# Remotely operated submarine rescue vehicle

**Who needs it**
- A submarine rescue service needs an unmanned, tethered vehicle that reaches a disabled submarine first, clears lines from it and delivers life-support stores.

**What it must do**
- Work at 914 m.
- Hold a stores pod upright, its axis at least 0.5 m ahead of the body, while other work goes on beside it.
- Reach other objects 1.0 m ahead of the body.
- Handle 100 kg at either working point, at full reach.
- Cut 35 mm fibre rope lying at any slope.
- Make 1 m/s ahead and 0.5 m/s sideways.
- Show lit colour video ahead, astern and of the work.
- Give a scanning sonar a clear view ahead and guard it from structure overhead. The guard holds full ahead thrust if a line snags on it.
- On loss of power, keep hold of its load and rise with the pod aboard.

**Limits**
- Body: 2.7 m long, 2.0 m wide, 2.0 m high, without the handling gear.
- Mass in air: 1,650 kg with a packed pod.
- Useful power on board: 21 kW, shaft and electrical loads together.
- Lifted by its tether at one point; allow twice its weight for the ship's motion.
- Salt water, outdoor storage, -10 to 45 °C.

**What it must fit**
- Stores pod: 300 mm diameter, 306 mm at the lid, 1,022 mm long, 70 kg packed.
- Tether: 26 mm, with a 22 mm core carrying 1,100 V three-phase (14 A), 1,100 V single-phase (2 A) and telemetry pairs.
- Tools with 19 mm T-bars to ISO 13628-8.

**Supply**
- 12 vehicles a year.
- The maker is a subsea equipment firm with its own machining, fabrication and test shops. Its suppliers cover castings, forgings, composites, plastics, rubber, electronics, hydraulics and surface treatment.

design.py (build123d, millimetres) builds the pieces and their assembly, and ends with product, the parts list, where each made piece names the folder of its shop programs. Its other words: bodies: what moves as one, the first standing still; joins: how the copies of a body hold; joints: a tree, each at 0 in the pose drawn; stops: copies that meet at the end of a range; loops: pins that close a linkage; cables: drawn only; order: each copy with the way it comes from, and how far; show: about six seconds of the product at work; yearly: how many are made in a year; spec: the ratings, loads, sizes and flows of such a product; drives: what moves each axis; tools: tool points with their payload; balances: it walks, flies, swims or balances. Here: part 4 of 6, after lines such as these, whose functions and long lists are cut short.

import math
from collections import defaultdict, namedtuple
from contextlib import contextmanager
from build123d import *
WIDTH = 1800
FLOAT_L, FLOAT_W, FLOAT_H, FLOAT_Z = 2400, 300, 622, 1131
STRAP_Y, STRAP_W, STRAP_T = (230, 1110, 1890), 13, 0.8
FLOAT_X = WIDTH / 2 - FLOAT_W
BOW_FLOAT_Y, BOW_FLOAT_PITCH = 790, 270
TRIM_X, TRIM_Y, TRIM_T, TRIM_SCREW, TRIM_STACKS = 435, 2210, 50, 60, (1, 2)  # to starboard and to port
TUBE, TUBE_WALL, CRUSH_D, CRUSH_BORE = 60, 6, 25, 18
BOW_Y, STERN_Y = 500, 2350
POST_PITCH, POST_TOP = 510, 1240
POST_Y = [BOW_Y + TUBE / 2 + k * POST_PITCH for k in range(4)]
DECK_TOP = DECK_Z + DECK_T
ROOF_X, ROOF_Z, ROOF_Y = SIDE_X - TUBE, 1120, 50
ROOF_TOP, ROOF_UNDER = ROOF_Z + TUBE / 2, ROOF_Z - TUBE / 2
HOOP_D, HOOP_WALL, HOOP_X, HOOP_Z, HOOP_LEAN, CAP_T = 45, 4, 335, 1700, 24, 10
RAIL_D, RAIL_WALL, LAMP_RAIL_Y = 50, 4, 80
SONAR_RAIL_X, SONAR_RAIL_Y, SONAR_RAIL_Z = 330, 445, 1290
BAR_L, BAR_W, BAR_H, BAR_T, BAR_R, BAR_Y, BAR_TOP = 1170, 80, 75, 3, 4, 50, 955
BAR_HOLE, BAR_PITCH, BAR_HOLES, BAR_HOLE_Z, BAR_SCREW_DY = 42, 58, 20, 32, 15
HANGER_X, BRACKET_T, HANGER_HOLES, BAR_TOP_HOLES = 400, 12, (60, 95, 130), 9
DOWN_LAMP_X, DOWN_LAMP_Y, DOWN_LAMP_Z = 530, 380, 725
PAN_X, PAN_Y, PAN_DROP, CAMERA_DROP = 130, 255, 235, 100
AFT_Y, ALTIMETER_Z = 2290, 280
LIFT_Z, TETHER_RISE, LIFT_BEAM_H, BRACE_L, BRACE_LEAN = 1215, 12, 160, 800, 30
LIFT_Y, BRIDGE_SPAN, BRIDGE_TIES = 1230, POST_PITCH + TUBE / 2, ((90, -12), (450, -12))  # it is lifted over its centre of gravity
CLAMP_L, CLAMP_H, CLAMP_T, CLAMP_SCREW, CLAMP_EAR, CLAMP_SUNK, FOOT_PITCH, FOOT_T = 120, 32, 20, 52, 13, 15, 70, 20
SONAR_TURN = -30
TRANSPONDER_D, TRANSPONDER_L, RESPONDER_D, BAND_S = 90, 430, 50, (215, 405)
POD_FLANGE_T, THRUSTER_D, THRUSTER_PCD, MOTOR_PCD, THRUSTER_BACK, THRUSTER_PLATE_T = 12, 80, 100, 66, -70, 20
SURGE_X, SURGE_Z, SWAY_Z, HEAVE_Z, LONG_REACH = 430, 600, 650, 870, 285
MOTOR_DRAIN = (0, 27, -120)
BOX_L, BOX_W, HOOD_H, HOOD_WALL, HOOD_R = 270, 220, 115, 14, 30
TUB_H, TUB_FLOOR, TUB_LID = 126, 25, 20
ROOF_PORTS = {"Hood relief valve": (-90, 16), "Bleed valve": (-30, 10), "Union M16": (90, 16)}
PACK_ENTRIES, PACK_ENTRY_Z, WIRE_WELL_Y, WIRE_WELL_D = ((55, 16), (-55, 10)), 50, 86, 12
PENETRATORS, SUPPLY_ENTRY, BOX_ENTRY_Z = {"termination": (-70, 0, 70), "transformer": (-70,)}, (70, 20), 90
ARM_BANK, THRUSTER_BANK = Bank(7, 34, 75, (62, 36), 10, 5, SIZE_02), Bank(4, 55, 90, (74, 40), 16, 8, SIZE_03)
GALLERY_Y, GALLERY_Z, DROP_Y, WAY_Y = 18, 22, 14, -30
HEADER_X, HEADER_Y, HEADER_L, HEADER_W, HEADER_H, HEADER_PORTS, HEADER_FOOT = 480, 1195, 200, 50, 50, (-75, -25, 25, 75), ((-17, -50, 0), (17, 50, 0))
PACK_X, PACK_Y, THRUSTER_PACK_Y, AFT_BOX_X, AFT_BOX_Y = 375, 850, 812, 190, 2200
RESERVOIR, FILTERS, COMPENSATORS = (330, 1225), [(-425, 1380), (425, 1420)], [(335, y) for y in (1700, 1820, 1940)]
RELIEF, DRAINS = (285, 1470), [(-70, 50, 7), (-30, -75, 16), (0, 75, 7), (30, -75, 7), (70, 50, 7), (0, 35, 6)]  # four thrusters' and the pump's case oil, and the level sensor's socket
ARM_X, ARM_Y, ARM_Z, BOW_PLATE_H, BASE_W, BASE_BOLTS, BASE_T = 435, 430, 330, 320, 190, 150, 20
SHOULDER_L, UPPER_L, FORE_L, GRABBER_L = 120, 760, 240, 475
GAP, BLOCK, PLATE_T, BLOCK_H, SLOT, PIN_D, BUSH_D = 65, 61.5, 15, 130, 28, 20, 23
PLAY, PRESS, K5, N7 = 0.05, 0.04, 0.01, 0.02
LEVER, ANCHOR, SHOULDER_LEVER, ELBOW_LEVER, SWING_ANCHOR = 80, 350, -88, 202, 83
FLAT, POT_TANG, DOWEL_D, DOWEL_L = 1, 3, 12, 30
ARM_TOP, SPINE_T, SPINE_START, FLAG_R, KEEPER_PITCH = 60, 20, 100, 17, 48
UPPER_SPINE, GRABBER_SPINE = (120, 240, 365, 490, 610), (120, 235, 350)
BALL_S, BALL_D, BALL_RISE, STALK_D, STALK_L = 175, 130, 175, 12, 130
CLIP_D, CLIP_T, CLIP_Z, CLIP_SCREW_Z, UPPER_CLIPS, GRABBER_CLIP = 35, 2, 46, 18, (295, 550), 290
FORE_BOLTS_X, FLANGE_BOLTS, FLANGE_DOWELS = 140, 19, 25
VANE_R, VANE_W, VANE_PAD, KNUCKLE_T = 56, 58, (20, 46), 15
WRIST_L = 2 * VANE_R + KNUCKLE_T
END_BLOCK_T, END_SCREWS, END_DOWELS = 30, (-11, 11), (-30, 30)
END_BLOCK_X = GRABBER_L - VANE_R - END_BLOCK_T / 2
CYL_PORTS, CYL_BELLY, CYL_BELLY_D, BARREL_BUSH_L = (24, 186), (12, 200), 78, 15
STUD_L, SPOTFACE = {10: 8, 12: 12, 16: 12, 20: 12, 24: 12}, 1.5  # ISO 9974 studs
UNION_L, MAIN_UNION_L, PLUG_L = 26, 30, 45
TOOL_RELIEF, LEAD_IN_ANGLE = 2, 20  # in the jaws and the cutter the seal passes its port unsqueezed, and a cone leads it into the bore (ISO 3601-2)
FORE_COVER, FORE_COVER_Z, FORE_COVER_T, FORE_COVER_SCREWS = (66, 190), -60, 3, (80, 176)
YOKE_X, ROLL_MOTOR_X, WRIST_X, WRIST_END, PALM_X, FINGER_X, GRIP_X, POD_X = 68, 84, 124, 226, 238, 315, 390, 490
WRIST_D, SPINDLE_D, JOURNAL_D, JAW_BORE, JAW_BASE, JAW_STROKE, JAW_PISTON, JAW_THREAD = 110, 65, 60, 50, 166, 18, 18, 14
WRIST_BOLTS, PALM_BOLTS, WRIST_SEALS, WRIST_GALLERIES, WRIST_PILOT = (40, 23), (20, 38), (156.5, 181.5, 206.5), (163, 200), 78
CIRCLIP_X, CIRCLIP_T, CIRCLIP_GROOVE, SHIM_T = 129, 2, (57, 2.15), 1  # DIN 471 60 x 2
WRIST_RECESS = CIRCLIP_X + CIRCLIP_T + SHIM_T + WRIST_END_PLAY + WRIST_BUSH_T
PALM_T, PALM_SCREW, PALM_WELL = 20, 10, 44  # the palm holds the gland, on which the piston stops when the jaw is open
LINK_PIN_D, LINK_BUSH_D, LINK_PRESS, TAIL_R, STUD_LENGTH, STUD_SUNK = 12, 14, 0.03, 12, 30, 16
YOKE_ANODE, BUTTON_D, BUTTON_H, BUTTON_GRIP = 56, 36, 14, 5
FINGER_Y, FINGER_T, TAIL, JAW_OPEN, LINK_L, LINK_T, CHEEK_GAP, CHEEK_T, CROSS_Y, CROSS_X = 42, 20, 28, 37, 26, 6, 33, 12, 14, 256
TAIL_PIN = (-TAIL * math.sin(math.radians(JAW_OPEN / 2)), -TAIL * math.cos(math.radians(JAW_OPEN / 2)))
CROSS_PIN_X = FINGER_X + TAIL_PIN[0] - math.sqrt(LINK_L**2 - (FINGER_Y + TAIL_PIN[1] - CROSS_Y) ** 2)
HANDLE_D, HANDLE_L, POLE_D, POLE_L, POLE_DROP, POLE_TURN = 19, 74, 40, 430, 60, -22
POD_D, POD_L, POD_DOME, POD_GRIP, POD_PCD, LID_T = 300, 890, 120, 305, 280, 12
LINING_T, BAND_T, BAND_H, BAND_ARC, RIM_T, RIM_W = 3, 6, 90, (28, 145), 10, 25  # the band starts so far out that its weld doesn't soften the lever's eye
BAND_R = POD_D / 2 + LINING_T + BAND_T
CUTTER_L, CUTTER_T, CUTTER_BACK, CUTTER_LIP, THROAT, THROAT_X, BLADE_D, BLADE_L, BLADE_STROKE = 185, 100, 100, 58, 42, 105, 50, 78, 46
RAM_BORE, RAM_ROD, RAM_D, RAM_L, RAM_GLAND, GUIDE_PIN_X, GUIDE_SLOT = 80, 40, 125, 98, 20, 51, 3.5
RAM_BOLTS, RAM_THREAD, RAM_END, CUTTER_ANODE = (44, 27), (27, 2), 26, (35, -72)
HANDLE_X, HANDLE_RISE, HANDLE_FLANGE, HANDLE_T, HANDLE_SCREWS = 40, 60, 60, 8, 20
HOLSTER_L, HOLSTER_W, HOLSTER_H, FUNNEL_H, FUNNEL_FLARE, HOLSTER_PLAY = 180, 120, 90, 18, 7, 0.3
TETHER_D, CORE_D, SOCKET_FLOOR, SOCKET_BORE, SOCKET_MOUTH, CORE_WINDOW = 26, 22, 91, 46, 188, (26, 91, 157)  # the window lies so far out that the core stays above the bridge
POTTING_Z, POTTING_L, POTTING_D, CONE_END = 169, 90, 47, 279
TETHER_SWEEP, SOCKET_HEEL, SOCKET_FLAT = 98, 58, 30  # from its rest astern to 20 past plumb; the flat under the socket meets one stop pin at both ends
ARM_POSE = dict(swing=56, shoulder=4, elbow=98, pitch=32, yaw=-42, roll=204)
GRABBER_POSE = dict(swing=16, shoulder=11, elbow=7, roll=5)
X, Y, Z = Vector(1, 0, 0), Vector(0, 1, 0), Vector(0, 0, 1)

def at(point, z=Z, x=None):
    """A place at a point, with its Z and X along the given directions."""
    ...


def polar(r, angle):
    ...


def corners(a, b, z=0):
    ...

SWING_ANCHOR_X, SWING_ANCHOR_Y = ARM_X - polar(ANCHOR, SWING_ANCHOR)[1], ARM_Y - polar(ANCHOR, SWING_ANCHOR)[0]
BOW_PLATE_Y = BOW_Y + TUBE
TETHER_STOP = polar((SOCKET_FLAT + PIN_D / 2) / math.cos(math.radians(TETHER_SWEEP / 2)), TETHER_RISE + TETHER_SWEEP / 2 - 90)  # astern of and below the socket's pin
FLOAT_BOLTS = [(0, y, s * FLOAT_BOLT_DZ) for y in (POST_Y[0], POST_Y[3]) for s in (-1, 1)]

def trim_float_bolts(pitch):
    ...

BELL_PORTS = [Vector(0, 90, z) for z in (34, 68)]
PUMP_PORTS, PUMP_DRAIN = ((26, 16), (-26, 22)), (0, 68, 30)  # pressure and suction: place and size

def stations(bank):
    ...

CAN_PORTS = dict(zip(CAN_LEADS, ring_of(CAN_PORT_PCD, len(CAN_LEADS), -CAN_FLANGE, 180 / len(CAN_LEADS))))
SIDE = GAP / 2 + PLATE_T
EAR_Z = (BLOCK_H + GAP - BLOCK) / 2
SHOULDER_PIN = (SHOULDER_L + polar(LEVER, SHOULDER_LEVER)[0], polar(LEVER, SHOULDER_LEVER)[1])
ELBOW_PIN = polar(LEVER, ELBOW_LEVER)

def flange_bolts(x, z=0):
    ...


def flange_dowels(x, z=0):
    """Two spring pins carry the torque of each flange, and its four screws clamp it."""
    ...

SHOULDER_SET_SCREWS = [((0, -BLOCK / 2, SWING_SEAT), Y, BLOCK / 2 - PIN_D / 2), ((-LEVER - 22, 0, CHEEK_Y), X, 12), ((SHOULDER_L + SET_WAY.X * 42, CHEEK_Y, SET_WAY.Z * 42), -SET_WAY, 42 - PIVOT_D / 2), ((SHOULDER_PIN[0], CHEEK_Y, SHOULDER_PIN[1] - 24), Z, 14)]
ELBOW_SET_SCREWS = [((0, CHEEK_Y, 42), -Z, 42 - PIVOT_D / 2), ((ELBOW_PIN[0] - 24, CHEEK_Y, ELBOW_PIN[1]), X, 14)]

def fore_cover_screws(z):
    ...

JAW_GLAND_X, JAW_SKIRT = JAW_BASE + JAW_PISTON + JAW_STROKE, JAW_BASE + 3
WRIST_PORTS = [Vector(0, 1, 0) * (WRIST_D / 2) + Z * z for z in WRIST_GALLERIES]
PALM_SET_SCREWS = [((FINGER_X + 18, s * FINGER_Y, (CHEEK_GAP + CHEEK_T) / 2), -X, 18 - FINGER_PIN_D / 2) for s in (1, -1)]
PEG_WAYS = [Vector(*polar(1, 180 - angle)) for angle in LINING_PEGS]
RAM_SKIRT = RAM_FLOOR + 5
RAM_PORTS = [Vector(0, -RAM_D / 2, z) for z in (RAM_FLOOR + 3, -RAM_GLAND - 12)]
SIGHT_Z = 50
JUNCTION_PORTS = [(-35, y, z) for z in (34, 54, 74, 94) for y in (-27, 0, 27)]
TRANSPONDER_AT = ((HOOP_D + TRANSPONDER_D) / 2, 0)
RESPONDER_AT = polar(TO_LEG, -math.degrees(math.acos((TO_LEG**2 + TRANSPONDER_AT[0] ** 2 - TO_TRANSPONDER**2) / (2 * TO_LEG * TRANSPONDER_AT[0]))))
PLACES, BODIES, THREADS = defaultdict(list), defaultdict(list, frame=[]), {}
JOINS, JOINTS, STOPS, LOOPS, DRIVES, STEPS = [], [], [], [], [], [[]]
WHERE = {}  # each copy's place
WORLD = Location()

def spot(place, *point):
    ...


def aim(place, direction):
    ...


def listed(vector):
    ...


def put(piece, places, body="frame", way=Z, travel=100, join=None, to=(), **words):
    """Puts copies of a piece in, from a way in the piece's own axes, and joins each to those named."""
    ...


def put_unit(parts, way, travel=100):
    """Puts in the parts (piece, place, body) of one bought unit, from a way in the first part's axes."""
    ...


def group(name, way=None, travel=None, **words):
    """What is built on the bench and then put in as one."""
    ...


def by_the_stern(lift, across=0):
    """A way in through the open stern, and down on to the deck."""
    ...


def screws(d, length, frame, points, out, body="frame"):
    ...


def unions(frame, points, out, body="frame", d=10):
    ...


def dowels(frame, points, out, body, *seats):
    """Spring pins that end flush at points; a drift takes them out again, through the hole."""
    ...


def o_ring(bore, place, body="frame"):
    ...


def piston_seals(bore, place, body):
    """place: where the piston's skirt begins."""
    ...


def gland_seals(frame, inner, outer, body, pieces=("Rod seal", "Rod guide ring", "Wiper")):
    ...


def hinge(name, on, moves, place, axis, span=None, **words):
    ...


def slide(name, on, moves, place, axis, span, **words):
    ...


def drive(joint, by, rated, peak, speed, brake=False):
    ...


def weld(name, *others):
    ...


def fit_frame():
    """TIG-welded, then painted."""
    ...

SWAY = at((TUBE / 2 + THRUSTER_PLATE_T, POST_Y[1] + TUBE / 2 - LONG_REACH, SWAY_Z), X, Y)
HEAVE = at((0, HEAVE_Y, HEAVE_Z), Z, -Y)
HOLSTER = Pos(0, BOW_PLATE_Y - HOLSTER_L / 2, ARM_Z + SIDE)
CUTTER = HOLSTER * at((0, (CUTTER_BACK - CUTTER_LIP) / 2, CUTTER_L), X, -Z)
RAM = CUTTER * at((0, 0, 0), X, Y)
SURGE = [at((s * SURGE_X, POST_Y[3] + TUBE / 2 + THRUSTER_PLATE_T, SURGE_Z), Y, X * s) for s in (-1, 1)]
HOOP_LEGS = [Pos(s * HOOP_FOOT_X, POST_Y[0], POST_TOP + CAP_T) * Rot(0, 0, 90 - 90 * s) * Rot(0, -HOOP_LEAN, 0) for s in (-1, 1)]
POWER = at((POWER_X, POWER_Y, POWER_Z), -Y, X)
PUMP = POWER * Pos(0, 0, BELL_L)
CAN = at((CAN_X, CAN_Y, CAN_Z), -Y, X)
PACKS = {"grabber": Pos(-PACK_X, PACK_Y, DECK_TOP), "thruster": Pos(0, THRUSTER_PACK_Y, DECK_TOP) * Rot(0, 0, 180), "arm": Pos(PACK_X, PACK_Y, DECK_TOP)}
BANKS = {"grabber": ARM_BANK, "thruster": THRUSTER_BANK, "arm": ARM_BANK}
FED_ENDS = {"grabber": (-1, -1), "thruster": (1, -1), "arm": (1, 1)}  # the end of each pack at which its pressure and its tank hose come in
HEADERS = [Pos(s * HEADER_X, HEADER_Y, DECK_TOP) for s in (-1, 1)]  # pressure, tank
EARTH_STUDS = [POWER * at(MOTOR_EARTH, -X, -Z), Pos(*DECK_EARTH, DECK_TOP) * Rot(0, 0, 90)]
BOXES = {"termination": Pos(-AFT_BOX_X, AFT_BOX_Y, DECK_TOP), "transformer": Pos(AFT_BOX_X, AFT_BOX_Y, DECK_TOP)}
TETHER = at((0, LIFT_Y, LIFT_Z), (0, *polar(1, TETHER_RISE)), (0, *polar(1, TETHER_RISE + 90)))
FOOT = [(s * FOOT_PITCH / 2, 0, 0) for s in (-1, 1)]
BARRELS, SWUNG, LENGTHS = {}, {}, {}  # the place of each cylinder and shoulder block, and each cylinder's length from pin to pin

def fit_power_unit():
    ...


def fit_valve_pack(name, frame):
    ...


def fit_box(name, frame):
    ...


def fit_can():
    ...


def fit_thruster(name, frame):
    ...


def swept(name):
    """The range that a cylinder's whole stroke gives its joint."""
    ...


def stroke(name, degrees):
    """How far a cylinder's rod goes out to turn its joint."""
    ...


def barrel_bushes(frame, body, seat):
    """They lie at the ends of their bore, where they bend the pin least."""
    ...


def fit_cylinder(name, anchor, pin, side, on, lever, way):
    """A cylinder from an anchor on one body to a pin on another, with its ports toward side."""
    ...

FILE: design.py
def locked_pin(piece, frame, centre, axis, seat, body, travel=110):
    """A pin, and the set screw that bears on its flat."""
    point, along, depth = seat
    pin = put(piece, frame * at(centre, axis, -along), body, travel=travel)
    put("Set screw with thread lock", frame * at(Vector(point) + along * (depth + PLAY / 2 + FLAT - 12), -along), body, travel=depth + 5)
    return pin


def hose_clips(link, s, places, body):
    clips = [link * at((x, s * SIDE, CLIP_SCREW_Z), Y * s, X * -s) for x in places]
    put("Hose clip", clips, body, travel=20)
    for clip in clips:
        screws(6, 16, clip, [(0, 0, CLIP_T)], Z, body)


def anchor_pin(face, body):
    """face: on the outside of a plate, with its X toward the keeping screw."""
    pin = put("Anchor pin", face, body, travel=110)
    screws(6, 16, face, [(FLAG_R, 0, 5)], Z, body)
    return pin


def pin_ends(faces, plate_body, pin_body, pin, sensed):
    """A potentiometer or keeper over the first end of a pivot pin, and a keeper over the other."""
    for k, face in enumerate(faces):
        if sensed and k == 0:
            put_unit([("Potentiometer", face, plate_body), ("Potentiometer shaft", at(face.position, aim(face, Z), aim(WHERE[pin], X)), pin_body)], Z)
        else:
            put("Keeper", face, plate_body)
        screws(5, 12, face, [(0, s * KEEPER_PITCH / 2, 3) for s in (-1, 1)], Z, plate_body)


def side_plate(link, s, inner):
    """The place of a plate that stands beside a link, on the side s of its Y."""
    return link * at((0, inner + PLATE_T if s > 0 else -inner, 0), -Y, X)


def fit_shoulder(name, s, pose, length):
    """Base, shoulder block and upper arm, with the swing and shoulder cylinders."""
    base = Pos(s * ARM_X, ARM_Y, ARM_Z) * Rot(0, 0, -90)
    swung = SWUNG[name] = base * Rot(0, 0, s * pose["swing"])
    link = swung * Pos(SHOULDER_L, 0, 0) * Rot(0, -pose["shoulder"], 0)
    shoulder, upper, sensed = name + " shoulder block", name + " upper arm", name == "arm"
    back = at((s * ARM_X, BOW_PLATE_Y, ARM_Z), -Y, X)
    with group(name + " base", -Y, 200):
        fork = put("Arm base", base)
        put("Flanged bush", [base * at((0, 0, t * EAR_Z), Z * -t) for t in (1, -1)], travel=30, join="press", to=[fork])
    bolts = corners(BASE_BOLTS / 2, BASE_BOLTS / 2, BASE_T)
    screws(16, 65, back, bolts, Z)
    put("Washer M16", [back * at((x, y, -BASE_T), -Z) for x, y, _ in bolts], travel=40)
    put("Lock nut M16", [back * at((x, y, -BASE_T - 3), -Z) for x, y, _ in bolts], travel=40)

    anchor = Vector(s * SWING_ANCHOR_X, SWING_ANCHOR_Y, ARM_Z)
    with group(shoulder, -Y, 300):
        put("Shoulder block", swung, shoulder)
        fit_cylinder(name + " swing", anchor, spot(swung, -LEVER, 0, 0), Y, "frame", shoulder, aim(swung, -X))
        locked_pin("Rod pin", swung, (-LEVER, 0, 0), Z, SHOULDER_SET_SCREWS[1], shoulder)
    pin = locked_pin("Swing pin", swung, (0, 0, 0), Z, SHOULDER_SET_SCREWS[0], shoulder, 200)
    anchor_pin(at(anchor + Z * SIDE, Z, Y), "frame")
    pin_ends([base * at((0, 0, t * BASE_W / 2), Z * t, X) for t in (1, -1)], "frame", shoulder, pin, sensed)
    hinge(name + " swing", "frame", shoulder, base, Z * s, swept(name + " swing"))  # 46 in to 74 out

    spine, pivots = (UPPER_SPINE, (0, length)) if sensed else (GRABBER_SPINE, (0,))
    with group(upper, aim(link, X), 150):
        put("Arm spine" if sensed else "Grabber spine", link * Pos(0, 0, ARM_TOP - SPINE_T), upper)
        if not sensed:
            with group("grabber elbow", aim(link, X), 100):
                end = put("End block", link * Pos(END_BLOCK_X, 0, 0), upper)
                ELBOW_UNIT[:] = put_unit([("Vane actuator", link * at((length, 0, 0), Z, -X), upper), ("Vane actuator shaft", link * Pos(length, 0, 0) * Rot(0, -pose["elbow"], 0), "grabber wrist")], -X)
                screws(8, 45, link, [(END_BLOCK_X - END_BLOCK_T / 2, y, z) for y, z, _ in corners(*VANE_PAD)], -X, upper)
        for t in (-1, 1):
            with group(f"{upper} side {t + 2}", aim(link, Y * t), 50):
                cheek = put("Upper arm plate" if sensed else "Grabber plate", side_plate(link, t, GAP / 2), upper)
                put("Pivot bush", [link * at((x, t * GAP / 2, 0), Y * -t) for x in pivots], upper, travel=30, join="press", to=[cheek])
            if not sensed:
                dowels(link, [(END_BLOCK_X, t * SIDE, z) for z in END_DOWELS], Y * t, upper, cheek, end)
            screws(8, 30, link, [(x, t * SIDE, ARM_TOP - SPINE_T / 2) for x in spine] + [(END_BLOCK_X, t * SIDE, z) for z in END_SCREWS if not sensed], Y * t, upper)
            hose_clips(link, t, UPPER_CLIPS if sensed else [GRABBER_CLIP] * (t < 0), upper)
    pin = locked_pin("Pivot pin", swung, (SHOULDER_L, 0, 0), Y, SHOULDER_SET_SCREWS[2], shoulder)
    pin_ends([link * at((0, t * SIDE, 0), Y * t, X) for t in (1, -1)], upper, shoulder, pin, sensed)
    fit_cylinder(name + " shoulder", spot(link, ANCHOR, 0, 0), spot(swung, SHOULDER_PIN[0], 0, SHOULDER_PIN[1]), aim(link, -Z), upper, shoulder, aim(link, -Z))
    locked_pin("Rod pin", swung, (SHOULDER_PIN[0], 0, SHOULDER_PIN[1]), Y, SHOULDER_SET_SCREWS[3], shoulder)
    anchor_pin(link * at((ANCHOR, -SIDE, 0), -Y, -Z), upper)
    hinge(name + " shoulder", shoulder, upper, link, -Y, swept(name + " shoulder"))  # 65 down to 55 up
    return link


ELBOW_UNIT = []


def button_anode(face, body):
    put("Button anode", face, body, travel=20)
    screws(6, 16, face, [(0, 0, BUTTON_GRIP)], Z, body)


def fit_fingers(name, hand, clamp):
    """Two fingers or clamp jaws, linked to the crosshead on the piston's rod."""
    palm, ram = name + " hand", name + " jaw piston"
    with group(name + " fingers", aim(hand, X), 120):
        cross = put("Crosshead", hand, ram)
        put("Link bush", [hand * Pos(CROSS_PIN_X, s * CROSS_Y, -FINGER_T / 2) for s in (1, -1)], ram, travel=30, join="press", to=[cross])
        for k, side in enumerate((hand, hand * Rot(180, 0, 0)), 1):
            finger, link, root = f"{name} finger {k}", f"{name} link {k}", side * Pos(FINGER_X, FINGER_Y, 0)
            if k == 2 and not clamp:  # the second finger closes on the pole's T-bar, which leaves only by opening the jaws
                grip = hand * Pos(GRIP_X, 0, 0)
                put_unit([("Pole handle", grip, palm), ("Hook pole", grip * Rot(0, 0, POLE_TURN), palm)], -Y, 60)
            with group(finger, aim(side, Y), 100):
                lever = put("Clamp jaw lever" if clamp else "Finger", root, finger)
                if clamp:
                    axis = side * Pos(POD_X, 0, 0)
                    band = weld(put("Clamp jaw band", axis, finger, way=X), lever)
                    rims = [weld(put("Clamp jaw rim", axis * Pos(0, 0, s * (BAND_H - RIM_T) / 2), finger, way=Z * s), band) for s in (-1, 1)]
                    weld(put("Clamp jaw tip", axis * Rot(0, 0, 180 - BAND_ARC[1]) * at((BAND_R, 0, 0), Y, X), finger, way=X, travel=40), *rims)
                    put("Clamp jaw lining", axis, finger, way=-Y, join="glue", to=[band])
                    for out in PEG_WAYS:
                        screws(5, 8, axis, [out * BAND_R], out, finger)
                put("Finger bush", root * Pos(0, 0, -FINGER_T / 2), finger, join="press", to=[lever])
                put("Link bush", root * Pos(*TAIL_PIN, -FINGER_T / 2), finger, travel=30, join="press", to=[lever])
            start, end = spot(side, CROSS_PIN_X, CROSS_Y, 0), spot(root, *TAIL_PIN, 0)
            pins = put("Link pin", [at(point, aim(side, Z)) for point in (start, end)], link, travel=40)
            for s in (-1, 1):
                put("Jaw link", at(start, aim(side, Z), end - start) * Pos(0, 0, s * (FINGER_T + LINK_T + 0.4) / 2), link, way=Z * s, travel=20, join="press", to=pins)
            for s in (-1, 1):
                put("Finger spacer", root * Pos(0, 0, s * (CHEEK_GAP - LINK_T) / 2), palm, way=Z * s, travel=20)
            hinge(finger, palm, finger, root, Z, (-1, JAW_OPEN + 1))  # finger and link have no stops: the piston's stroke bounds both
            hinge(link, ram, link, at(start, aim(side, Z)), Z, (-15, 15))
            LOOPS.append({"between": [link, finger], "at": listed(end), "axis": listed(aim(side, Z))})
    for seat in PALM_SET_SCREWS:
        locked_pin("Finger pin", hand, (FINGER_X, seat[0][1], 0), Z, seat, palm, 70)


def fit_hand(name, yoke, shaft, roll, clamp):
    """Yoke, roll motor, wrist and jaw, on a vane actuator's shaft; gives the hand's place."""
    wrist, palm, ram = name + " wrist", name + " hand", name + " jaw piston"
    hand = yoke * Rot(roll, 0, 0)
    still, turning = yoke * at((0, 0, 0), X, Y), hand * at((0, 0, 0), X, Y)
    with group(name + " hand", aim(yoke, X), 150):
        housing = put("Wrist housing", still, wrist)
        for z in WRIST_SEALS:
            put("Rotary seal", still * Pos(0, 0, z), wrist, travel=90)
        put("Rear wrist bush", still * at((0, 0, WRIST_RECESS), -Z), wrist, travel=40, join="press", to=[housing])
        put("Front wrist bush", still * Pos(0, 0, WRIST_END), wrist, travel=40, join="press", to=[housing])
        spindle = put("Wrist spindle", turning, palm, travel=120)
        put("Wrist shim", turning * Pos(0, 0, CIRCLIP_X + CIRCLIP_T), palm, way=-Z, travel=30)
        put("Circlip", turning * Pos(0, 0, CIRCLIP_X), palm, way=-Z, travel=30)
        with group(name + " jaw", aim(hand, X), 100):
            put("Palm", hand, palm, way=X)
            fit_fingers(name, hand, clamp)
            with group(ram, aim(hand, -X), 60):
                piston = put("Jaw piston", turning, ram)
                put("Jaw stud", turning * Pos(0, 0, CROSS_X - STUD_SUNK), ram, travel=30)
                piston_seals(JAW_BORE, turning * Pos(0, 0, JAW_SKIRT), ram)
                with group(name + " jaw gland", aim(hand, X), 80):
                    put("Jaw gland", turning, palm)
                    o_ring(JAW_BORE + TOOL_RELIEF - 5, turning * Pos(0, 0, JAW_GLAND_X + 7), palm)
                    gland_seals(turning, JAW_GLAND_X, PALM_X, palm)
        screws(PALM_SCREW, 30, turning, corners(*PALM_BOLTS, PALM_X + PALM_T), Z, palm)
        motor = put_unit([("Roll motor", still, wrist), ("Roll motor shaft", turning, palm)], -Z)
        fork = put("Yoke", yoke, wrist, way=-X)
        screws(8, 70, still, corners(*WRIST_BOLTS, YOKE_X), -Z, wrist)
        unions(still, WRIST_PORTS, Y, wrist)
        button_anode(yoke * at((YOKE_ANODE, 0, -BLOCK / 2 - PLATE_T), -Z), wrist)
    for s in (-1, 1):
        dowels(yoke, flange_dowels(0, s * (BLOCK / 2 + PLATE_T)), Z * s, wrist, fork, shaft)
        screws(10, 30, yoke, flange_bolts(0, s * (BLOCK / 2 + PLATE_T)), Z * s, wrist)
    hinge(name + " roll", wrist, palm, yoke * Pos(WRIST_X + 40, 0, 0), X)
    drive(name + " roll", motor, 150, 165, 120, True)  # the motor's 210 N m, less the drag of seals and bushes
    slide(name + " jaw", palm, ram, hand * Pos(JAW_GLAND_X, 0, 0), X, (0, JAW_STROKE))
    drive(name + " jaw", [spindle, piston], 30500, 40600, 9, True)  # at 207 bar it closes with 30.5 kN and opens with 40.6
    return hand


def fit_arm():
    pose, upper, fore, knuckle = ARM_POSE, "arm upper arm", "arm forearm", "arm knuckle"
    link = fit_shoulder("arm", 1, pose, UPPER_L)
    elbow = link * Pos(UPPER_L, 0, 0) * Rot(0, -pose["elbow"], 0)
    pitch = elbow * Pos(FORE_L, 0, 0) * Rot(0, -pose["pitch"], 0)
    yoke = pitch * Pos(WRIST_L, 0, 0) * Rot(0, 0, pose["yaw"])
    root = put("Elbow block", elbow, fore, way=-Z)
    pin = locked_pin("Pivot pin", elbow, (0, 0, 0), Y, ELBOW_SET_SCREWS[0], fore)
    pin_ends([link * at((UPPER_L, t * SIDE, 0), Y * t, -X) for t in (1, -1)], upper, fore, pin, True)
    fit_cylinder("arm elbow", spot(link, UPPER_L - ANCHOR, 0, 0), spot(elbow, ELBOW_PIN[0], 0, ELBOW_PIN[1]), aim(link, -Z), upper, fore, aim(link, -Z))
    locked_pin("Rod pin", elbow, (ELBOW_PIN[0], 0, ELBOW_PIN[1]), Y, ELBOW_SET_SCREWS[1], fore)
    anchor_pin(link * at((UPPER_L - ANCHOR, -SIDE, 0), -Y, -Z), upper)
    hinge("arm elbow", upper, fore, elbow, -Y, swept("arm elbow"))  # straight to 120 bent
    plates = {t: put("Forearm plate", side_plate(elbow, t, BLOCK / 2), fore, way=Z * -t) for t in (-1, 1)}

    def bolt_forearm(place, core):
        for t, plate in plates.items():
            dowels(elbow, [(x, t * (BLOCK / 2 + PLATE_T), 0) for x, _, _ in flange_dowels(place)], Y * t, fore, plate, core)
            screws(10, 30, elbow, [(x, t * (BLOCK / 2 + PLATE_T), z) for x, z, _ in flange_bolts(place)], Y * t, fore)

    bolt_forearm(FORE_BOLTS_X, root)
    with group("knuckle", aim(elbow, X), 150):
        put("Knuckle", pitch * at((VANE_R, 0, 0), X, Y), knuckle)
        first = put_unit([("Vane actuator", pitch, knuckle), ("Vane actuator shaft", elbow * Pos(FORE_L, 0, 0), fore)], -X)
        screws(8, 30, pitch, [(VANE_R + KNUCKLE_T, y, z) for y, z, _ in corners(*VANE_PAD)], X, knuckle)
        second = put_unit([("Vane actuator", pitch * at((WRIST_L, 0, 0), Y, -X), knuckle), ("Vane actuator shaft", yoke * at((0, 0, 0), Y, -X), "arm wrist")], -X)
        screws(8, 30, pitch, [(VANE_R, y, z) for z, y, _ in corners(*VANE_PAD)], -X, knuckle)
    bolt_forearm(FORE_L, first[1])
    put("Forearm cover", elbow * Pos(0, 0, FORE_COVER_Z - FORE_COVER_T), fore, way=-Z, travel=40)
    screws(5, 12, elbow, fore_cover_screws(FORE_COVER_Z - FORE_COVER_T), -Z, fore)
    hinge("arm wrist pitch", fore, knuckle, pitch, -Y, (-30 - pose["pitch"], 70 - pose["pitch"]))  # its 100 are set toward folding, so that the hand reaches back to the holster
    drive("arm wrist pitch", first, 600, 1100, 45, True)
    hinge("arm wrist yaw", knuckle, "arm wrist", yoke, Z, (-50 - pose["yaw"], 50 - pose["yaw"]))
    drive("arm wrist yaw", second, 400, 1100, 45, True)
    hand = fit_hand("arm", yoke, second[1], pose["roll"], False)
    for joint in JOINTS:  # stowed, the hand lies against the port float: the elbow opens first
        if joint["name"] in ("arm swing rod", "arm shoulder rod", "arm wrist pitch", "arm wrist yaw", "arm roll", "arm jaw"):
            joint["after"] = {"arm elbow rod": stroke("arm elbow", -70)}
        if joint["name"] == "arm shoulder rod":  # and it rises only ahead of the float
            joint["after"]["arm swing rod"] = stroke("arm swing", -pose["swing"])
    put("Float stalk", link * Pos(BALL_S, 0, ARM_TOP - SPINE_T + STALK_L), upper)
    put("Nut M12", link * Pos(BALL_S, 0, ARM_TOP), upper, travel=STALK_L)  # locks the stalk, on whose tip the float bottoms
    put("Line float", link * Pos(BALL_S, 0, ARM_TOP), upper)
    return link, elbow, pitch, yoke, hand


def fit_cutter():
    tool, blade = "cutter", "cutter blade"
    handle = CUTTER * at((HANDLE_X, -CUTTER_BACK, 0), -Y, X)
    put("Holster liner", HOLSTER, travel=130, join="glue", to=["Holster-1"])
    with group("cutter", Z, 150):
        seat = put("Cutter body", CUTTER, tool)
        put("Cutter anvil", RAM * at((0, 0, THROAT_X + THROAT / 2 + 20), -Z), tool, travel=160)
        screws(8, 35, CUTTER, [(CUTTER_L - 13, 0, 0)], X, tool)
        with group("cutter ram", aim(CUTTER, -X), 100):
            ram = put("Cutter ram", RAM, blade)
            piston_seals(RAM_BORE, RAM * Pos(0, 0, RAM_SKIRT), blade)
            with group("cutter gland", aim(CUTTER, X), 60):
                put("Cutter gland", RAM, tool)
                o_ring(RAM_BORE + TOOL_RELIEF - 5, RAM * Pos(0, 0, -RAM_GLAND - 5), tool)
                gland_seals(RAM, -RAM_GLAND - 10, 0, tool, ("Ram seal", "Ram guide ring", "Ram wiper"))
            put("Cutter blade", RAM, blade)
        put("Guide pin", CUTTER * Pos(GUIDE_PIN_X, 0, BLADE_D / 2 - GUIDE_SLOT + 0.5), tool, join="press", to=[seat])
        barrel = put("Cutter barrel", RAM, tool, way=-Z)
        screws(12, 140, RAM, corners(*RAM_BOLTS, -RAM_GLAND - RAM_L), -Z, tool)
        unions(RAM, RAM_PORTS, -Y, tool)
        put("Cutter handle", handle, tool, travel=40)
        screws(8, 25, handle, corners(HANDLE_SCREWS, HANDLE_SCREWS, HANDLE_T), Z, tool)
        button_anode(CUTTER * Pos(*CUTTER_ANODE, CUTTER_T / 2), tool)
    slide("cutter in holster", "frame", tool, HOLSTER * Pos(0, 0, HOLSTER_H / 2), Z, (0, HOLSTER_H + FUNNEL_H), comes_out=True)  # then it is free, and the arm carries it out ahead
    STOPS.append({"joint": "cutter in holster", "at": 0, "between": [seat, "Anchor plate-2"]})
    slide("cutter", tool, blade, CUTTER, X, (0, BLADE_STROKE))
    drive("cutter", [barrel, ram], 104000, 104000, 10, True)


def fit_grabber():
    pose = GRABBER_POSE
    link = fit_shoulder("grabber", -1, pose, GRABBER_L)
    elbow = link * Pos(GRABBER_L, 0, 0) * Rot(0, -pose["elbow"], 0)
    hinge("grabber elbow", "grabber upper arm", "grabber wrist", elbow, -Y, (-50 - pose["elbow"], 50 - pose["elbow"]))
    drive("grabber elbow", ELBOW_UNIT, 1100, 1200, 35, True)
    yoke = elbow * Rot(90, 0, 0)
    hand = fit_hand("grabber", yoke, ELBOW_UNIT[1], pose["roll"] - 90, True)
    return link, yoke, hand


def load_pod():
    pod = GRABBER_HAND * Pos(POD_X, 0, -POD_GRIP)
    put_unit([("Stores pod", pod, "grabber hand"), ("Pod lid", pod * Pos(0, 0, POD_L), "grabber hand")], Z, 600)


PANES = {"Lamp": "Lamp glass", "Camera": "Camera port", "Down lamp": "Down lamp dome", "Oval lamp": "Oval lamp lens", "Strobe": "Strobe lens"}


def fit_instrument(piece, place, body="frame", more=()):
    parts = [(piece, place, body), *more]
    if piece in PANES:
        parts.append((PANES[piece], place * {"Lamp": at((52, 0, SIGHT_Z), X), "Camera": at((77, 0, SIGHT_Z), X)}.get(piece, WORLD), body))
    return put_unit(parts, Z, 40)


def on_rail(piece, rail, point, out, look, more=lambda place: (), **words):
    """An instrument on a split clamp."""
    centre = at(point, out, look)
    place = centre * Pos(0, 0, CLAMP_H)
    with group(f"{piece.lower()} {len(PLACES[piece]) + 1} on its saddle", aim(centre, Z), 60, **words):
        put("Clamp saddle", centre * Rot(90, 0, 0))
        names = fit_instrument(piece, place, more=more(place))
        screws(8, 35 if piece == "Bow junction" else 30, centre, [(x, 0, CLAMP_SUNK) for x, _, _ in FOOT], -Z)
    put("Clamp cap", centre * Rot(-90, 0, 0), way=Y, travel=40, join="clamp", to=[rail])
    for s in (-1, 1):
        put("Screw M6x25", centre * at((s * CLAMP_SCREW, 0, -CLAMP_EAR), -Z), travel=60)
    return names

def under_rail(piece, point, look, more=lambda place: ()):
    place = at((*point, ROOF_UNDER), -Z, look)
    names = fit_instrument(piece, place, more=more(place))
    put("Screw M8x20 with thread lock", [place * at((x, 0, -TUBE_WALL), -Z) for x, _, _ in FOOT], travel=80)
    return names


def fit_instruments(leg):
    for x in (-330, 330):
        on_rail("Lamp", "Lamp rail-1", (x, LAMP_RAIL_Y, ROOF_Z), -Z, -Y)
    on_rail("Camera", "Lamp rail-1", (-130, LAMP_RAIL_Y, ROOF_Z), -Z, -Y)
    on_rail("Oval lamp", "Lamp rail-1", (70, LAMP_RAIL_Y, ROOF_Z), Vector(0, *polar(1, 200)), Vector(0, *polar(1, 110)))
    put("Bow bar", Pos(0, BAR_Y, BAR_TOP), way=-Z)
    screws(6, 16, Pos(0, BAR_Y, BAR_TOP), corners(HANGER_X, BAR_SCREW_DY, -BAR_T), -Z)
    for s in (-1, 1):
        place = at((s * DOWN_LAMP_X, DOWN_LAMP_Y, DOWN_LAMP_Z), -Z, Y)
        fit_instrument("Down lamp", place)
        screws(8, 25, place, [(x, 0, -CAP_T) for x, _, _ in FOOT], -Z)
    under_rail("Lamp", (-ROOF_X, AFT_Y), Y)
    under_rail("Camera", (ROOF_X, AFT_Y), Y)
    head = under_rail("Pan case", (PAN_X, PAN_Y), X, lambda place: [("Tilt case", place, "camera pan"), ("Tilt arm", place, "camera tilt")])
    pan = WHERE[head[0]]
    camera = pan * at((SIGHT_Z, 0, PAN_DROP + CAMERA_DROP), -X, Y)
    fit_instrument("Camera", camera, "camera tilt")
    screws(8, 25, camera, [(x, 0, -10) for x, _, _ in FOOT], -Z, "camera tilt")
    hinge("camera pan", "frame", "camera pan", pan * Pos(0, 0, 150), Z, (-120, 120))
    hinge("camera tilt", "camera pan", "camera tilt", pan * Pos(20, 0, PAN_DROP), X, (-75, 75))
    drive("camera pan", head[:2], 30, 40, 20, True)  # self-locking worms
    drive("camera tilt", head[1:], 30, 40, 20, True)
    on = lambda x: (x, SONAR_RAIL_Y, SONAR_RAIL_Z)
    on_rail("Bow junction", "Sonar rail-1", on(-85), Z, -Y)
    sonar = on_rail("Sonar", "Sonar rail-1", on(0), Z, -Y, lambda place: [(piece, place * Rot(0, 0, 90 + SONAR_TURN), "sonar head") for piece in ("Sonar head", "Sonar face", "Sonar hydrophone")], path=[[0, 0, 28], [0, -400, 0]])  # under the guard's loop
    hinge("sonar", "frame", "sonar head", WHERE[sonar[0]] * Pos(0, 0, 100), Z)
    drive("sonar", sonar[:2], 3, 5, 30)
    on_rail("Strobe", "Sonar rail-1", on(-240), Z, -Y)
    on_rail("Depth sensor", "Sonar rail-1", on(185), -Y, Z)
    lying = HOOP_LEGS[0]
    pair = [put("Transponder", lying * Pos(*TRANSPONDER_AT, 135), way=X), put("Responder", lying * Pos(*RESPONDER_AT, 150), way=-Y)]
    put("Band clamp", [lying * Pos(0, 0, s) for s in BAND_S], join="clamp", to=[leg, *pair], in_place="wound")


def fit_tether():
    """The lift bridge spans the heave thruster, and comes off by its two end pins."""
    bridge = at((0, POST_Y[1], LIFT_Z), X, Y)
    with group("lift bridge", Z, 100):
        put("Bridge tie", [bridge * Pos(*tie, -GAP / 2) for tie in BRIDGE_TIES])
        for s, z in ((-1, -SIDE), (1, GAP / 2)):
            put("Bridge plate", bridge * Pos(0, 0, z), way=Z * s)
            screws(10, 30, bridge, [(*tie, s * SIDE) for tie in BRIDGE_TIES], Z * s)
    with group("tether socket", Z, 100):
        socket = put("Tether socket", TETHER, "tether socket")
        barrel_bushes(TETHER, "tether socket", socket)
        with group("tether cone", aim(TETHER, Z), 40):
            cone = put("Tether cone", TETHER, "tether socket")
            put("Socket resin", TETHER, "tether socket", join="glue", to=[cone], in_place="poured")  # it sets round the tether's spread fibres, and wedges in the cone
    for y, z in ((POST_Y[1] - LIFT_Y, 0), (0, 0), (POST_Y[1] + BRIDGE_SPAN - LIFT_Y, 0), TETHER_STOP):
        pin = anchor_pin(at((SIDE, LIFT_Y + y, LIFT_Z + z), X, Z), "frame")
    put("Bend restrictor", TETHER * Pos(0, 0, CONE_END), "tether socket", join="press", to=[cone])
    hinge("tether socket", "frame", "tether socket", TETHER, Y, (0, TETHER_SWEEP), slack=True)
    STOPS.extend({"joint": "tether socket", "at": angle, "between": [socket, pin]} for angle in (0, TETHER_SWEEP))


def fit_float(s):
    place = Pos(s * FLOAT_X, 0, FLOAT_Z) * Rot(0, 90 - 90 * s, 0)
    with group("port float" if s > 0 else "starboard float", path=[[s * 3, 0, 0], [0, 150, 0], [s * 300, 0, 0]]):
        skin = put("Float skin", place)
        inserts = put("Float insert", [place * at(p, X) for p in FLOAT_BOLTS], way=-Z, join="press", to=[skin])
        put("Float core", place, join="glue", to=inserts, in_place="poured")  # the resin sets round the inserts, with no glue of its own
        with group(f"nose {s + 2}", aim(place, -Y), 100):
            nose = put("Nose skin", place)
            put("Nose core", place, in_place="poured")
        weld(nose, skin)  # with hot gas, round the seam
        for k, y in enumerate(STRAP_Y):
            put("Float strap" if k else "Bow strap", place * Pos(0, y, 0), join="clamp", to=[skin], in_place="wound")
    for point in FLOAT_BOLTS:
        washer = place * at(Vector(point) - X * TUBE, -X)
        put("Washer M16", washer, path=[[-s * 75, 0, 0], [0, 55, 0], [0, 0, round(ROOF_TOP + 60 - washer.position.Z)], [0, 65, 0], [0, 0, 900]])
        head = place * at(Vector(point) - X * (TUBE + 3), -X)
        put("Screw M16x100", head, path=[[-s * 205, 0, 0], [0, 48, 0], [0, 0, round(ROOF_TOP + 60 - head.position.Z)], [0, 72, 0], [0, 0, 900]])


def fit_trim_weights():
    for s, count in zip((-1, 1), TRIM_STACKS):
        stack = Pos(s * TRIM_X, TRIM_Y, DECK_TOP)
        for k in range(count):
            put("Trim weight", stack * Pos(0, 0, k * TRIM_T))
        screws(10, count * TRIM_T + 10, stack, [(0, t * TRIM_SCREW, count * TRIM_T) for t in (-1, 1)], Z)


def fit_trim_float(name, y, pitch, path):
    place, bolts = Pos(0, y, ROOF_UNDER), trim_float_bolts(pitch)
    with group(name.lower(), path=path):
        skin = put(name + " skin", place)
        inserts = put("Float insert", [place * at(p, -Z) for p in bolts], way=-Z, join="press", to=[skin])
        put(name + " core", place, join="glue", to=inserts, in_place="poured")  # it sets round the inserts too
    put("Washer M16", [place * Pos(x, y, TUBE) for x, y, _ in bolts], travel=20)
    screws(16, 100, place, [(x, y, TUBE + 3) for x, y, _ in bolts], Z)


STARBOARD_LEG = fit_frame()
fit_power_unit()
for pack_name, pack_place in PACKS.items():
    fit_valve_pack(pack_name, pack_place)
for box_name, box_place in BOXES.items():
    fit_box(box_name, box_place)
fit_trim_weights()
THRUSTERS = {"starboard surge": SURGE[0], "port surge": SURGE[1], "sway": SWAY, "heave": HEAVE}
for thruster_name, thruster_place in THRUSTERS.items():
    fit_thruster(thruster_name, thruster_place)
fit_can()
ARM_LINK, ARM_ELBOW, ARM_KNUCKLE, ARM_YOKE, ARM_HAND = fit_arm()
GRABBER_LINK, GRABBER_YOKE, GRABBER_HAND = fit_grabber()
fit_cutter()
fit_instruments(STARBOARD_LEG)
fit_tether()
load_pod()
fit_trim_float("Bow float", BOW_FLOAT_Y, BOW_FLOAT_PITCH, [[0, 0, -3], [WIDTH, 0, 0]])
for float_side in (-1, 1):
    fit_float(float_side)
fit_trim_float("Trim float", (POST_Y[2] + POST_Y[3]) / 2, POST_PITCH, by_the_stern(-3))


# On the frame they are tied every 250 to 300; the ties are left out

CABLES = []
ARM_HOSE, THRUSTER_HOSE, MAIN_HOSE, LEAD, WIRE = 8, 14, 18, 10, 3  # the main hose has a bore of 12
EARTH = "#78b428"
LANE = ARM_HOSE + 1


def via(*points, body="frame", place=WORLD):
    return [(body, spot(place, *point)) for point in points]


def cable(d, stops, finish="black rubber"):
    """A hose or cable from the first stop to the last, with a bend at each stop between them."""
    legs = [b[1] - a[1] for a, b in zip(stops, stops[1:])]
    cuts = [0] + [math.tan(math.radians(a.get_angle(b)) / 2) for a, b in zip(legs, legs[1:])] + [0]
    room = [0.96 * leg.length / max(cuts[k] + cuts[k + 1], 0.01) for k, leg in enumerate(legs)]
    through = [[stops[0][0], listed(stops[0][1]), listed(legs[0].normalized())]]
    for k, (body, corner) in enumerate(stops[1:-1]):
        reach = min(7 * d, room[k], room[k + 1]) * cuts[k + 1]
        ways = legs[k].normalized(), legs[k + 1].normalized()
        through += [[body, listed(corner + way * (s * reach)), listed(way)] for s, way in zip((-1, 1), ways) if s > 0 or reach > 1]
    CABLES.append({"d": d, "finish": finish, "through": through + [[stops[-1][0], listed(stops[-1][1]), listed(legs[-1].normalized())]]})


def from_top(x, y, tip, z):
    """Out of an upright union, to the height at which the hose turns."""
    return [(x, y, tip), (x, y, z)]


def oil_port(place, top, z):
    return from_top(*spot(place, ROOF_PORTS["Union M16"][0], 0, top + MAIN_UNION_L), z)


def pack_entry(name, k, out):
    """Out of a pack's supply (0) or sensor (1) connector."""
    return [spot(PACKS[name], PACK_ENTRIES[k][0], BOX_W / 2 + PLUG_L + v, PACK_ENTRY_Z) for v in (0, out)]


def box_entry(name, x, out, z=None):
    """Out of a box's front wall, and up to a height."""
    tip, bend = (spot(BOXES[name], x, -BOX_W / 2 - PLUG_L - v, BOX_ENTRY_Z) for v in (0, out))
    return [tip, bend, *[(bend.X, bend.Y, z)] * bool(z)]


def into_thruster_pack(k):
    """Down beside the pack, and in under the bow plate's stiffener."""
    tip, bend = pack_entry("thruster", k, 35)
    x = math.copysign(BOX_L / 2 + 45, tip.X)
    return [(x, 700, 410), (x, 700, tip.Z), (x, bend.Y, tip.Z), bend, tip]


def run_mains():
    """Reservoir, pump, pressure filter, pressure header; a hose to each pack and one to the relief valve; tank header, return filter and back.
    They cross the vehicle ahead of the heave thruster's jet."""
    (px, py), (rx, ry), (tx, ty) = *FILTERS, RESERVOIR
    pump = [spot(PUMP, x, 68 + 3 * size, 62) for x, size in PUMP_PORTS]
    head, across = DECK_TOP + 328, POST_Y[1] + TUBE / 2 + 20
    top = lambda header, k, z: from_top(*spot(HEADERS[header], 0, HEADER_PORTS[k], HEADER_H + MAIN_UNION_L), z)
    relief = lambda s, z: from_top(RELIEF[0] + s * 24, RELIEF[1], DECK_TOP + 138, z)[::-1]

    def into(name, header, z=None):
        """Into a pack's pressure or tank gallery, from a height or on the level."""
        tip, bend = (spot(PACKS[name], FED_ENDS[name][header] * (BOX_L / 2 + MAIN_UNION_L + out), (1 - 2 * header) * GALLERY_Y, GALLERY_Z) for out in (0, 57))
        return [*[(bend.X, bend.Y, z)] * bool(z), bend, tip]

    cable(26, via(*from_top(tx + 50, ty, DECK_TOP + 546, 790), (tx - 130, across + 15, 790), (-170, across + 15, 790), *from_top(*pump[1], 790)[::-1]))
    cable(20, via(*from_top(*pump[0], 520), (px + 24, py - 40, 560), *from_top(px + 24, py, head, 560)[::-1][1:]))
    cable(MAIN_HOSE, via(*from_top(px - 24, py, head, 505), *top(0, 3, 505)[::-1]))
    cable(20, via(*top(1, 3, 505), *from_top(rx + 24, ry, head, 505)[::-1]))
    cable(20, via(*from_top(rx - 24, ry, head, 740), *from_top(tx - 50, ty, DECK_TOP + 528, 740)[::-1]))
    for header, near, far in ((0, "grabber", "arm"), (1, "arm", "grabber")):
        s, (first, second) = 2 * header - 1, ((330, 400), (300, 360))[header]
        end = spot(HEADERS[header], 0, -HEADER_L / 2 - MAIN_UNION_L, GALLERY_Z)
        way = into(near, header, 270 if header else None)
        cable(MAIN_HOSE, via(end, (end.X, end.Y - 60, end.Z), (end.X + 30, end.Y - 75, 270) if header else (way[0].X, end.Y - 100, end.Z), *way))
        way = into("thruster", header, first)
        cable(MAIN_HOSE, via(*top(header, 0, first), (s * 400, 1000, first), (way[0][0], 1000, first), *way))
        way = into(far, header, second - 30 * header)
        cable(MAIN_HOSE, via(*top(header, 1, second + 30), (s * 380, across, second + 30), (-s * 400, across, second + 30), (-s * 520, 980, second - 30 * header), *way))
    cable(MAIN_HOSE, via(*top(0, 2, 470), (-440, across + 22, 470), (205, across + 22, 470), (205, 1330, 380), *relief(-1, 380)))
    cable(MAIN_HOSE, via(*top(1, 2, 400), (430, 1300, 400), (335, 1385, 380), *relief(1, 360)))


def run_drains():
    """The case oil of the thruster motors and the pump goes back to the reservoir, at 0.7 bar over the sea."""
    drain = lambda k, z: from_top(RESERVOIR[0] + DRAINS[k][0], RESERVOIR[1] + DRAINS[k][1], DECK_TOP + 480 + 3 * DRAINS[k][2], z)[::-1]
    ways = {"heave": [(120, 1295, 620), (190, 1285, 660), *drain(0, 660)],
            "sway": [(-200, 1090, 677), (230, 1090, 677), *drain(3, 677)],
            "starboard surge": [(-430, 1500, 690), (330, 1500, 690), *drain(2, 690)],
            "port surge": [(430, 1780, 660), *drain(4, 660)]}
    for name, way in ways.items():
        cable(ARM_HOSE, via(*[Vector(MOTOR_DRAIN) + Z * (THRUSTER_BACK - out) for out in (21, 60)], place=THRUSTERS[name]) + via(*way))
    outlet, inlet = (spot(POWER, *p + Y * (MAIN_UNION_L - SPOTFACE)) for p in BELL_PORTS)
    cable(MAIN_HOSE, via(*from_top(*spot(PUMP, *Vector(PUMP_DRAIN) + Y * 48), 480), *from_top(*inlet, 480)[::-1]))
    cable(MAIN_HOSE, via(*from_top(*outlet, 715), (-230, 1110, 715), (180, 1110, 715), *drain(1, 715)))
    cable(6, via(*drain(5, 650)[::-1], (230, 1250, 650), (190, 1130, 620), (180, 990, 410), *into_thruster_pack(1)))  # the level sensor's lead


def run_thruster_hoses():
    tip, rise = THRUSTER_PACK_Y + BOX_W / 2 + MAIN_UNION_L, POST_Y[1] - 42
    for name, x in zip(("starboard surge", "sway", "heave", "port surge"), stations(THRUSTER_BANK)):
        for s, row in zip((-1, 1), THRUSTER_BANK.rows):
            port, level, apart = x + s * 14, DECK_TOP + row, s * {"starboard surge": 16, "sway": -16, "heave": -16, "port surge": 16}[name]
            union, behind = (spot(THRUSTERS[name], apart, 0, THRUSTER_BACK - z) for z in (162, 265))
            way = {"starboard surge": [(port, rise, SURGE_Z + s * 10), (union.X, 1200, SURGE_Z + s * 10), behind],
                   "sway": [(port, rise, 450), (behind.X, behind.Y, 450), behind],
                   "heave": [(55 + s * 9, rise, behind.Z), (55 + s * 9, 1110, behind.Z), behind],
                   "port surge": [(100 + s * 10, rise, SURGE_Z - s * 10), (490 + s * 10, rise, SURGE_Z - s * 10), (490 + s * 10, 1500, SURGE_Z), behind]}[name]
            cable(THRUSTER_HOSE, via((x, tip, level), (x, rise, level), (port + s * 6, rise, level + 110), *way, union))


def run_compensation():
    """Each compensator keeps two oil-filled housings at 0.7 bar over the sea."""
    head = DECK_TOP + 290
    pot = lambda k, s, z: from_top(COMPENSATORS[k][0] + s * 24, COMPENSATORS[k][1], head, z)
    pack = lambda name, z: oil_port(PACKS[name], BANKS[name].height + HOOD_H, z)[::-1]
    box = lambda name, z: oil_port(BOXES[name], TUB_H + TUB_LID, z)[::-1]
    cable(ARM_HOSE, via(*pot(0, 1, 440), (520, 1600, 440), (520, 1050, 440), *pack("arm", 385)))
    cable(ARM_HOSE, via(*pot(0, -1, 440), (250, 1640, 440), (180, 1590, 370), (-110, 1530, 370), (-175, 1400, 440), (-175, 1060, 440), *pack("thruster", 390)))
    cable(ARM_HOSE, via(*pot(1, -1, 440), (235, 1820, 440), (170, 1820, 372), (-60, 1760, 375), (-125, 1520, 450), (-190, 1400, 455), (-190, 1060, 455), *pack("grabber", 385)))
    cable(ARM_HOSE, via(*pot(1, 1, 730), *from_top(*spot(POWER, 0, 174, -300), 730)[::-1]))
    cable(ARM_HOSE, via(*pot(2, -1, 440), (270, 2000, 440), (220, 2050, 345), (-60, 2095, 330), *box("termination", 330)))
    cable(ARM_HOSE, via(*pot(2, 1, 440), (330, 2060, 380), *box("transformer", 340)))


def can_port(lead, out):
    """Out of one of the can's connectors, aft."""
    tip = spot(CAN, *CAN_PORTS[lead]) + Y * PLUG_L
    return [tip, tip + Y * out]


def run_power():
    socket, bend = dict(body="tether socket", place=TETHER), POTTING_Z - 3 * CORE_D - 3
    cable(TETHER_D, via((0, 0, POTTING_Z + POTTING_L), (0, 0, 620), **socket) + via((0, STERN_Y + 350, 1330), (0, STERN_Y + 420, 13), (0, STERN_Y + 700, 13)), "#ecd428 rubber")
    cable(CORE_D, via((0, 0, POTTING_Z + POTTING_L), (0, 0, POTTING_Z), **socket))
    core, motor, link = PENETRATORS["termination"]
    loop = via((0, 0, POTTING_Z), (0, 0, bend), (145, 0, bend), (145, -150, bend + 45), **socket) + via((-330, 1130, 1420), (-440, 1330, 1480))  # slack for the socket's whole swing
    cable(CORE_D, loop + via((-440, 1900, 1480), (-330, 2200, 1250), (-215, 2200, 770), *box_entry("termination", core, 70, 690)[::-1]))
    cable(18, via(*box_entry("termination", motor, 65, 590), *from_top(*spot(POWER, 0, 210, -400), 590)[::-1]))  # three phases and earth
    cable(14, via(*box_entry("termination", link, 60), *box_entry("transformer", PENETRATORS["transformer"][0], 60)[::-1]))
    cable(5, via((17, 0, 2.5), (60, 0, 2.5), place=EARTH_STUDS[0]) + via((70, 0, 2.5), (17, 0, 2.5), place=EARTH_STUDS[1]), EARTH + " rubber")  # bonds the power unit across its rubber mounts
    cable(LEAD, via(*can_port("supply", 60), (200, 2140, 340), *box_entry("transformer", SUPPLY_ENTRY[0], 35, 310)[::-1]))
    cable(LEAD, via(*can_port("arm", 40), (240, 2115, 600), (215, 2080, 745), (215, 1085, 745), (215, 1060, 330), (250, 1065, 250), (430, 1050, 250), *pack_entry("arm", 0, 45)[::-1]))
    cable(LEAD, via(*can_port("grabber", 55), (-115, 2135, 640), (-115, 1560, 640), (-205, 1400, 640), (-205, 1060, 560), (-320, 1045, 470), *pack_entry("grabber", 0, 40)[::-1]))
    cable(LEAD, via(*can_port("thruster", 45), (-110, 2125, 509), (-110, 1560, 509), (-190, 1400, 520), (-150, 1060, 500), (-180, 900, 410), *into_thruster_pack(0)))
    for lead, piece, back in (("aft lamp", "Lamp-3", 84), ("aft camera", "Camera-2", 109)):
        way, socket = can_port(lead, 85), spot(WHERE[piece], -back, 0, SIGHT_Z)
        cable(LEAD, via(*way, (way[1].X, way[1].Y, 920), (socket.X - math.copysign(10, socket.X), 2135, 920), (socket.X, 2125, socket.Z), socket))
    way, socket = can_port("altimeter", 45), spot(WHERE["Altimeter-1"], 45, 0, 50)
    cable(LEAD, via(*way, (way[1].X, way[1].Y, 370), (-50, 2010, 300), (-50, socket.Y, socket.Z), socket))
    way = can_port("bow", 75)
    cable(14, via(*way, (190, way[1].Y, 790), (245, 1440, 790), (245, 1440, ROOF_TOP + 30), (245, 760, ROOF_TOP + 30), *junction(11, 640)[::-1]))


def junction(k, y):
    """Out of the bow junction's socket k, aft as far as y."""
    tip = spot(WHERE["Bow junction-1"], *Vector(JUNCTION_PORTS[k]) - X * 24)
    return [tip, (tip.X, y, tip.Z)]


def run_bow_leads():
    def over_the_roof(k, x, *rest):
        way, z = junction(k, 535 + 14 * (k // 3)), ROOF_TOP + 50 - 12 * (k // 3)
        return via(*way, (way[0].X, way[1][1], z), (x, 370, z), *rest)

    for k, piece, back in ((3, "Lamp-1", 84), (2, "Lamp-2", 84), (0, "Camera-1", 109)):
        socket = spot(WHERE[piece], -back, 0, SIGHT_Z)
        cable(ARM_HOSE, over_the_roof(k, socket.X, (socket.X, 315, ROOF_TOP + 45), (socket.X, 310, socket.Z), socket))
    for k, piece in ((6, "Down lamp-1"), (5, "Down lamp-2")):
        socket = spot(WHERE[piece], 43, 0, 40)
        x = math.copysign(450, socket.X)
        cable(ARM_HOSE, over_the_roof(k, x * 0.8, (x, 360, ROOF_Z), (x, 470, socket.Z + 80), (socket.X - math.copysign(20, x), 470, socket.Z), socket))
    socket, behind = (spot(WHERE["Oval lamp-1"], 32, 45, z) for z in (2, -110))
    cable(ARM_HOSE, over_the_roof(1, socket.X, (socket.X, 200, ROOF_TOP + 70), behind, socket))
    pan = WHERE["Pan case-1"]
    socket = spot(pan, 0, -73, 60)
    cable(ARM_HOSE, over_the_roof(4, socket.X, (socket.X, 370, socket.Z), socket))
    cable(ARM_HOSE, over_the_roof(7, 40, (40, 370, 950)) + via((0, -110, PAN_DROP - 50), body="camera pan", place=pan) + via((-150, 0, SIGHT_Z), (-109, 0, SIGHT_Z), body="camera tilt", place=WHERE["Camera-3"]))
    socket, way = spot(WHERE["Sonar-1"], -51, 0, 50), junction(8, 560)
    cable(ARM_HOSE, via(*way, (socket.X, 560, socket.Z), socket))
    cable(6, via((-25, 0, 270), (-50, 0, 270), (-88, 0, 256), (-88, 0, 244), body="sonar head", place=WHERE["Sonar head-1"]))  # the hydrophone's lead
    socket, way = spot(WHERE["Depth sensor-1"], -131, 0, 52), junction(10, 585)
    cable(ARM_HOSE, via(*way, (socket.X, 585, ROOF_UNDER - 30), (socket.X, socket.Y, ROOF_UNDER - 30), socket))


def out_of_pack(name, station, s):
    """Out of a station's upper (-1) or lower (1) union, toward the bow."""
    return tuple(spot(PACKS[name], stations(ARM_BANK)[station], -BOX_W / 2 - UNION_L, ARM_BANK.rows[s > 0]))


def up_the_shoulder(name, start, lane):
    """Up behind the bow plate, over it, and across the swing axis."""
    x, top = SWUNG[name].position.X + lane * LANE, ARM_Z + BOW_PLATE_H / 2 + 25
    return via(*start, (x, start[-1][1], top), (x, BOW_PLATE_Y - 10, top)) + via((20, lane * LANE, 170), body=name + " shoulder block", place=SWUNG[name])


def arm_hose(name, station, s, lane, way):
    x, y, z = out_of_pack(name, station, s)
    cable(ARM_HOSE, up_the_shoulder(name, [(x, y, z), (x, y - 45 - 15 * s, z)], lane) + way)


def barrel_union(name, k, out):
    return via(*[(CYL_BELLY_D / 2 - SPOTFACE + UNION_L + v, 0, CYL_PORTS[k]) for v in (out, 0)], body=name + " barrel", place=BARRELS[name])


def under_the_arm(name, link, cylinder, k, side):
    """Past the shoulder's axis, along the upper arm, and up into a cylinder."""
    end = barrel_union(f"{name} {cylinder}", k, 28)
    x, _, z = spot(link.inverse(), *end[0][1])
    y = side * (66 + LANE * k)
    return via((0, side * (84 + LANE * k), -LANE), (x, y, -LANE), (x, y, z), body=name + " upper arm", place=link) + end


def run_swing_hoses(name, station, s):
    for k, t in enumerate((-s, s)):
        x, y, z = out_of_pack(name, station, t)
        end = barrel_union(name + " swing", k, (50, 42)[k])  # the hose at the gland's end turns down clear of the bow plate
        drop = s * max(abs(end[0][1].X), 215)
        low = DECK_TOP + 14 + LANE * (t < 0)  # under the bow plate
        cable(ARM_HOSE, via((x, y, z), (x, y - 30, z), (x, BOW_PLATE_Y + 30, low), (drop, min(end[0][1].Y, BOW_PLATE_Y - 12), low), *[(drop, end[0][1].Y, ARM_Z)] * (k == 0)) + end)
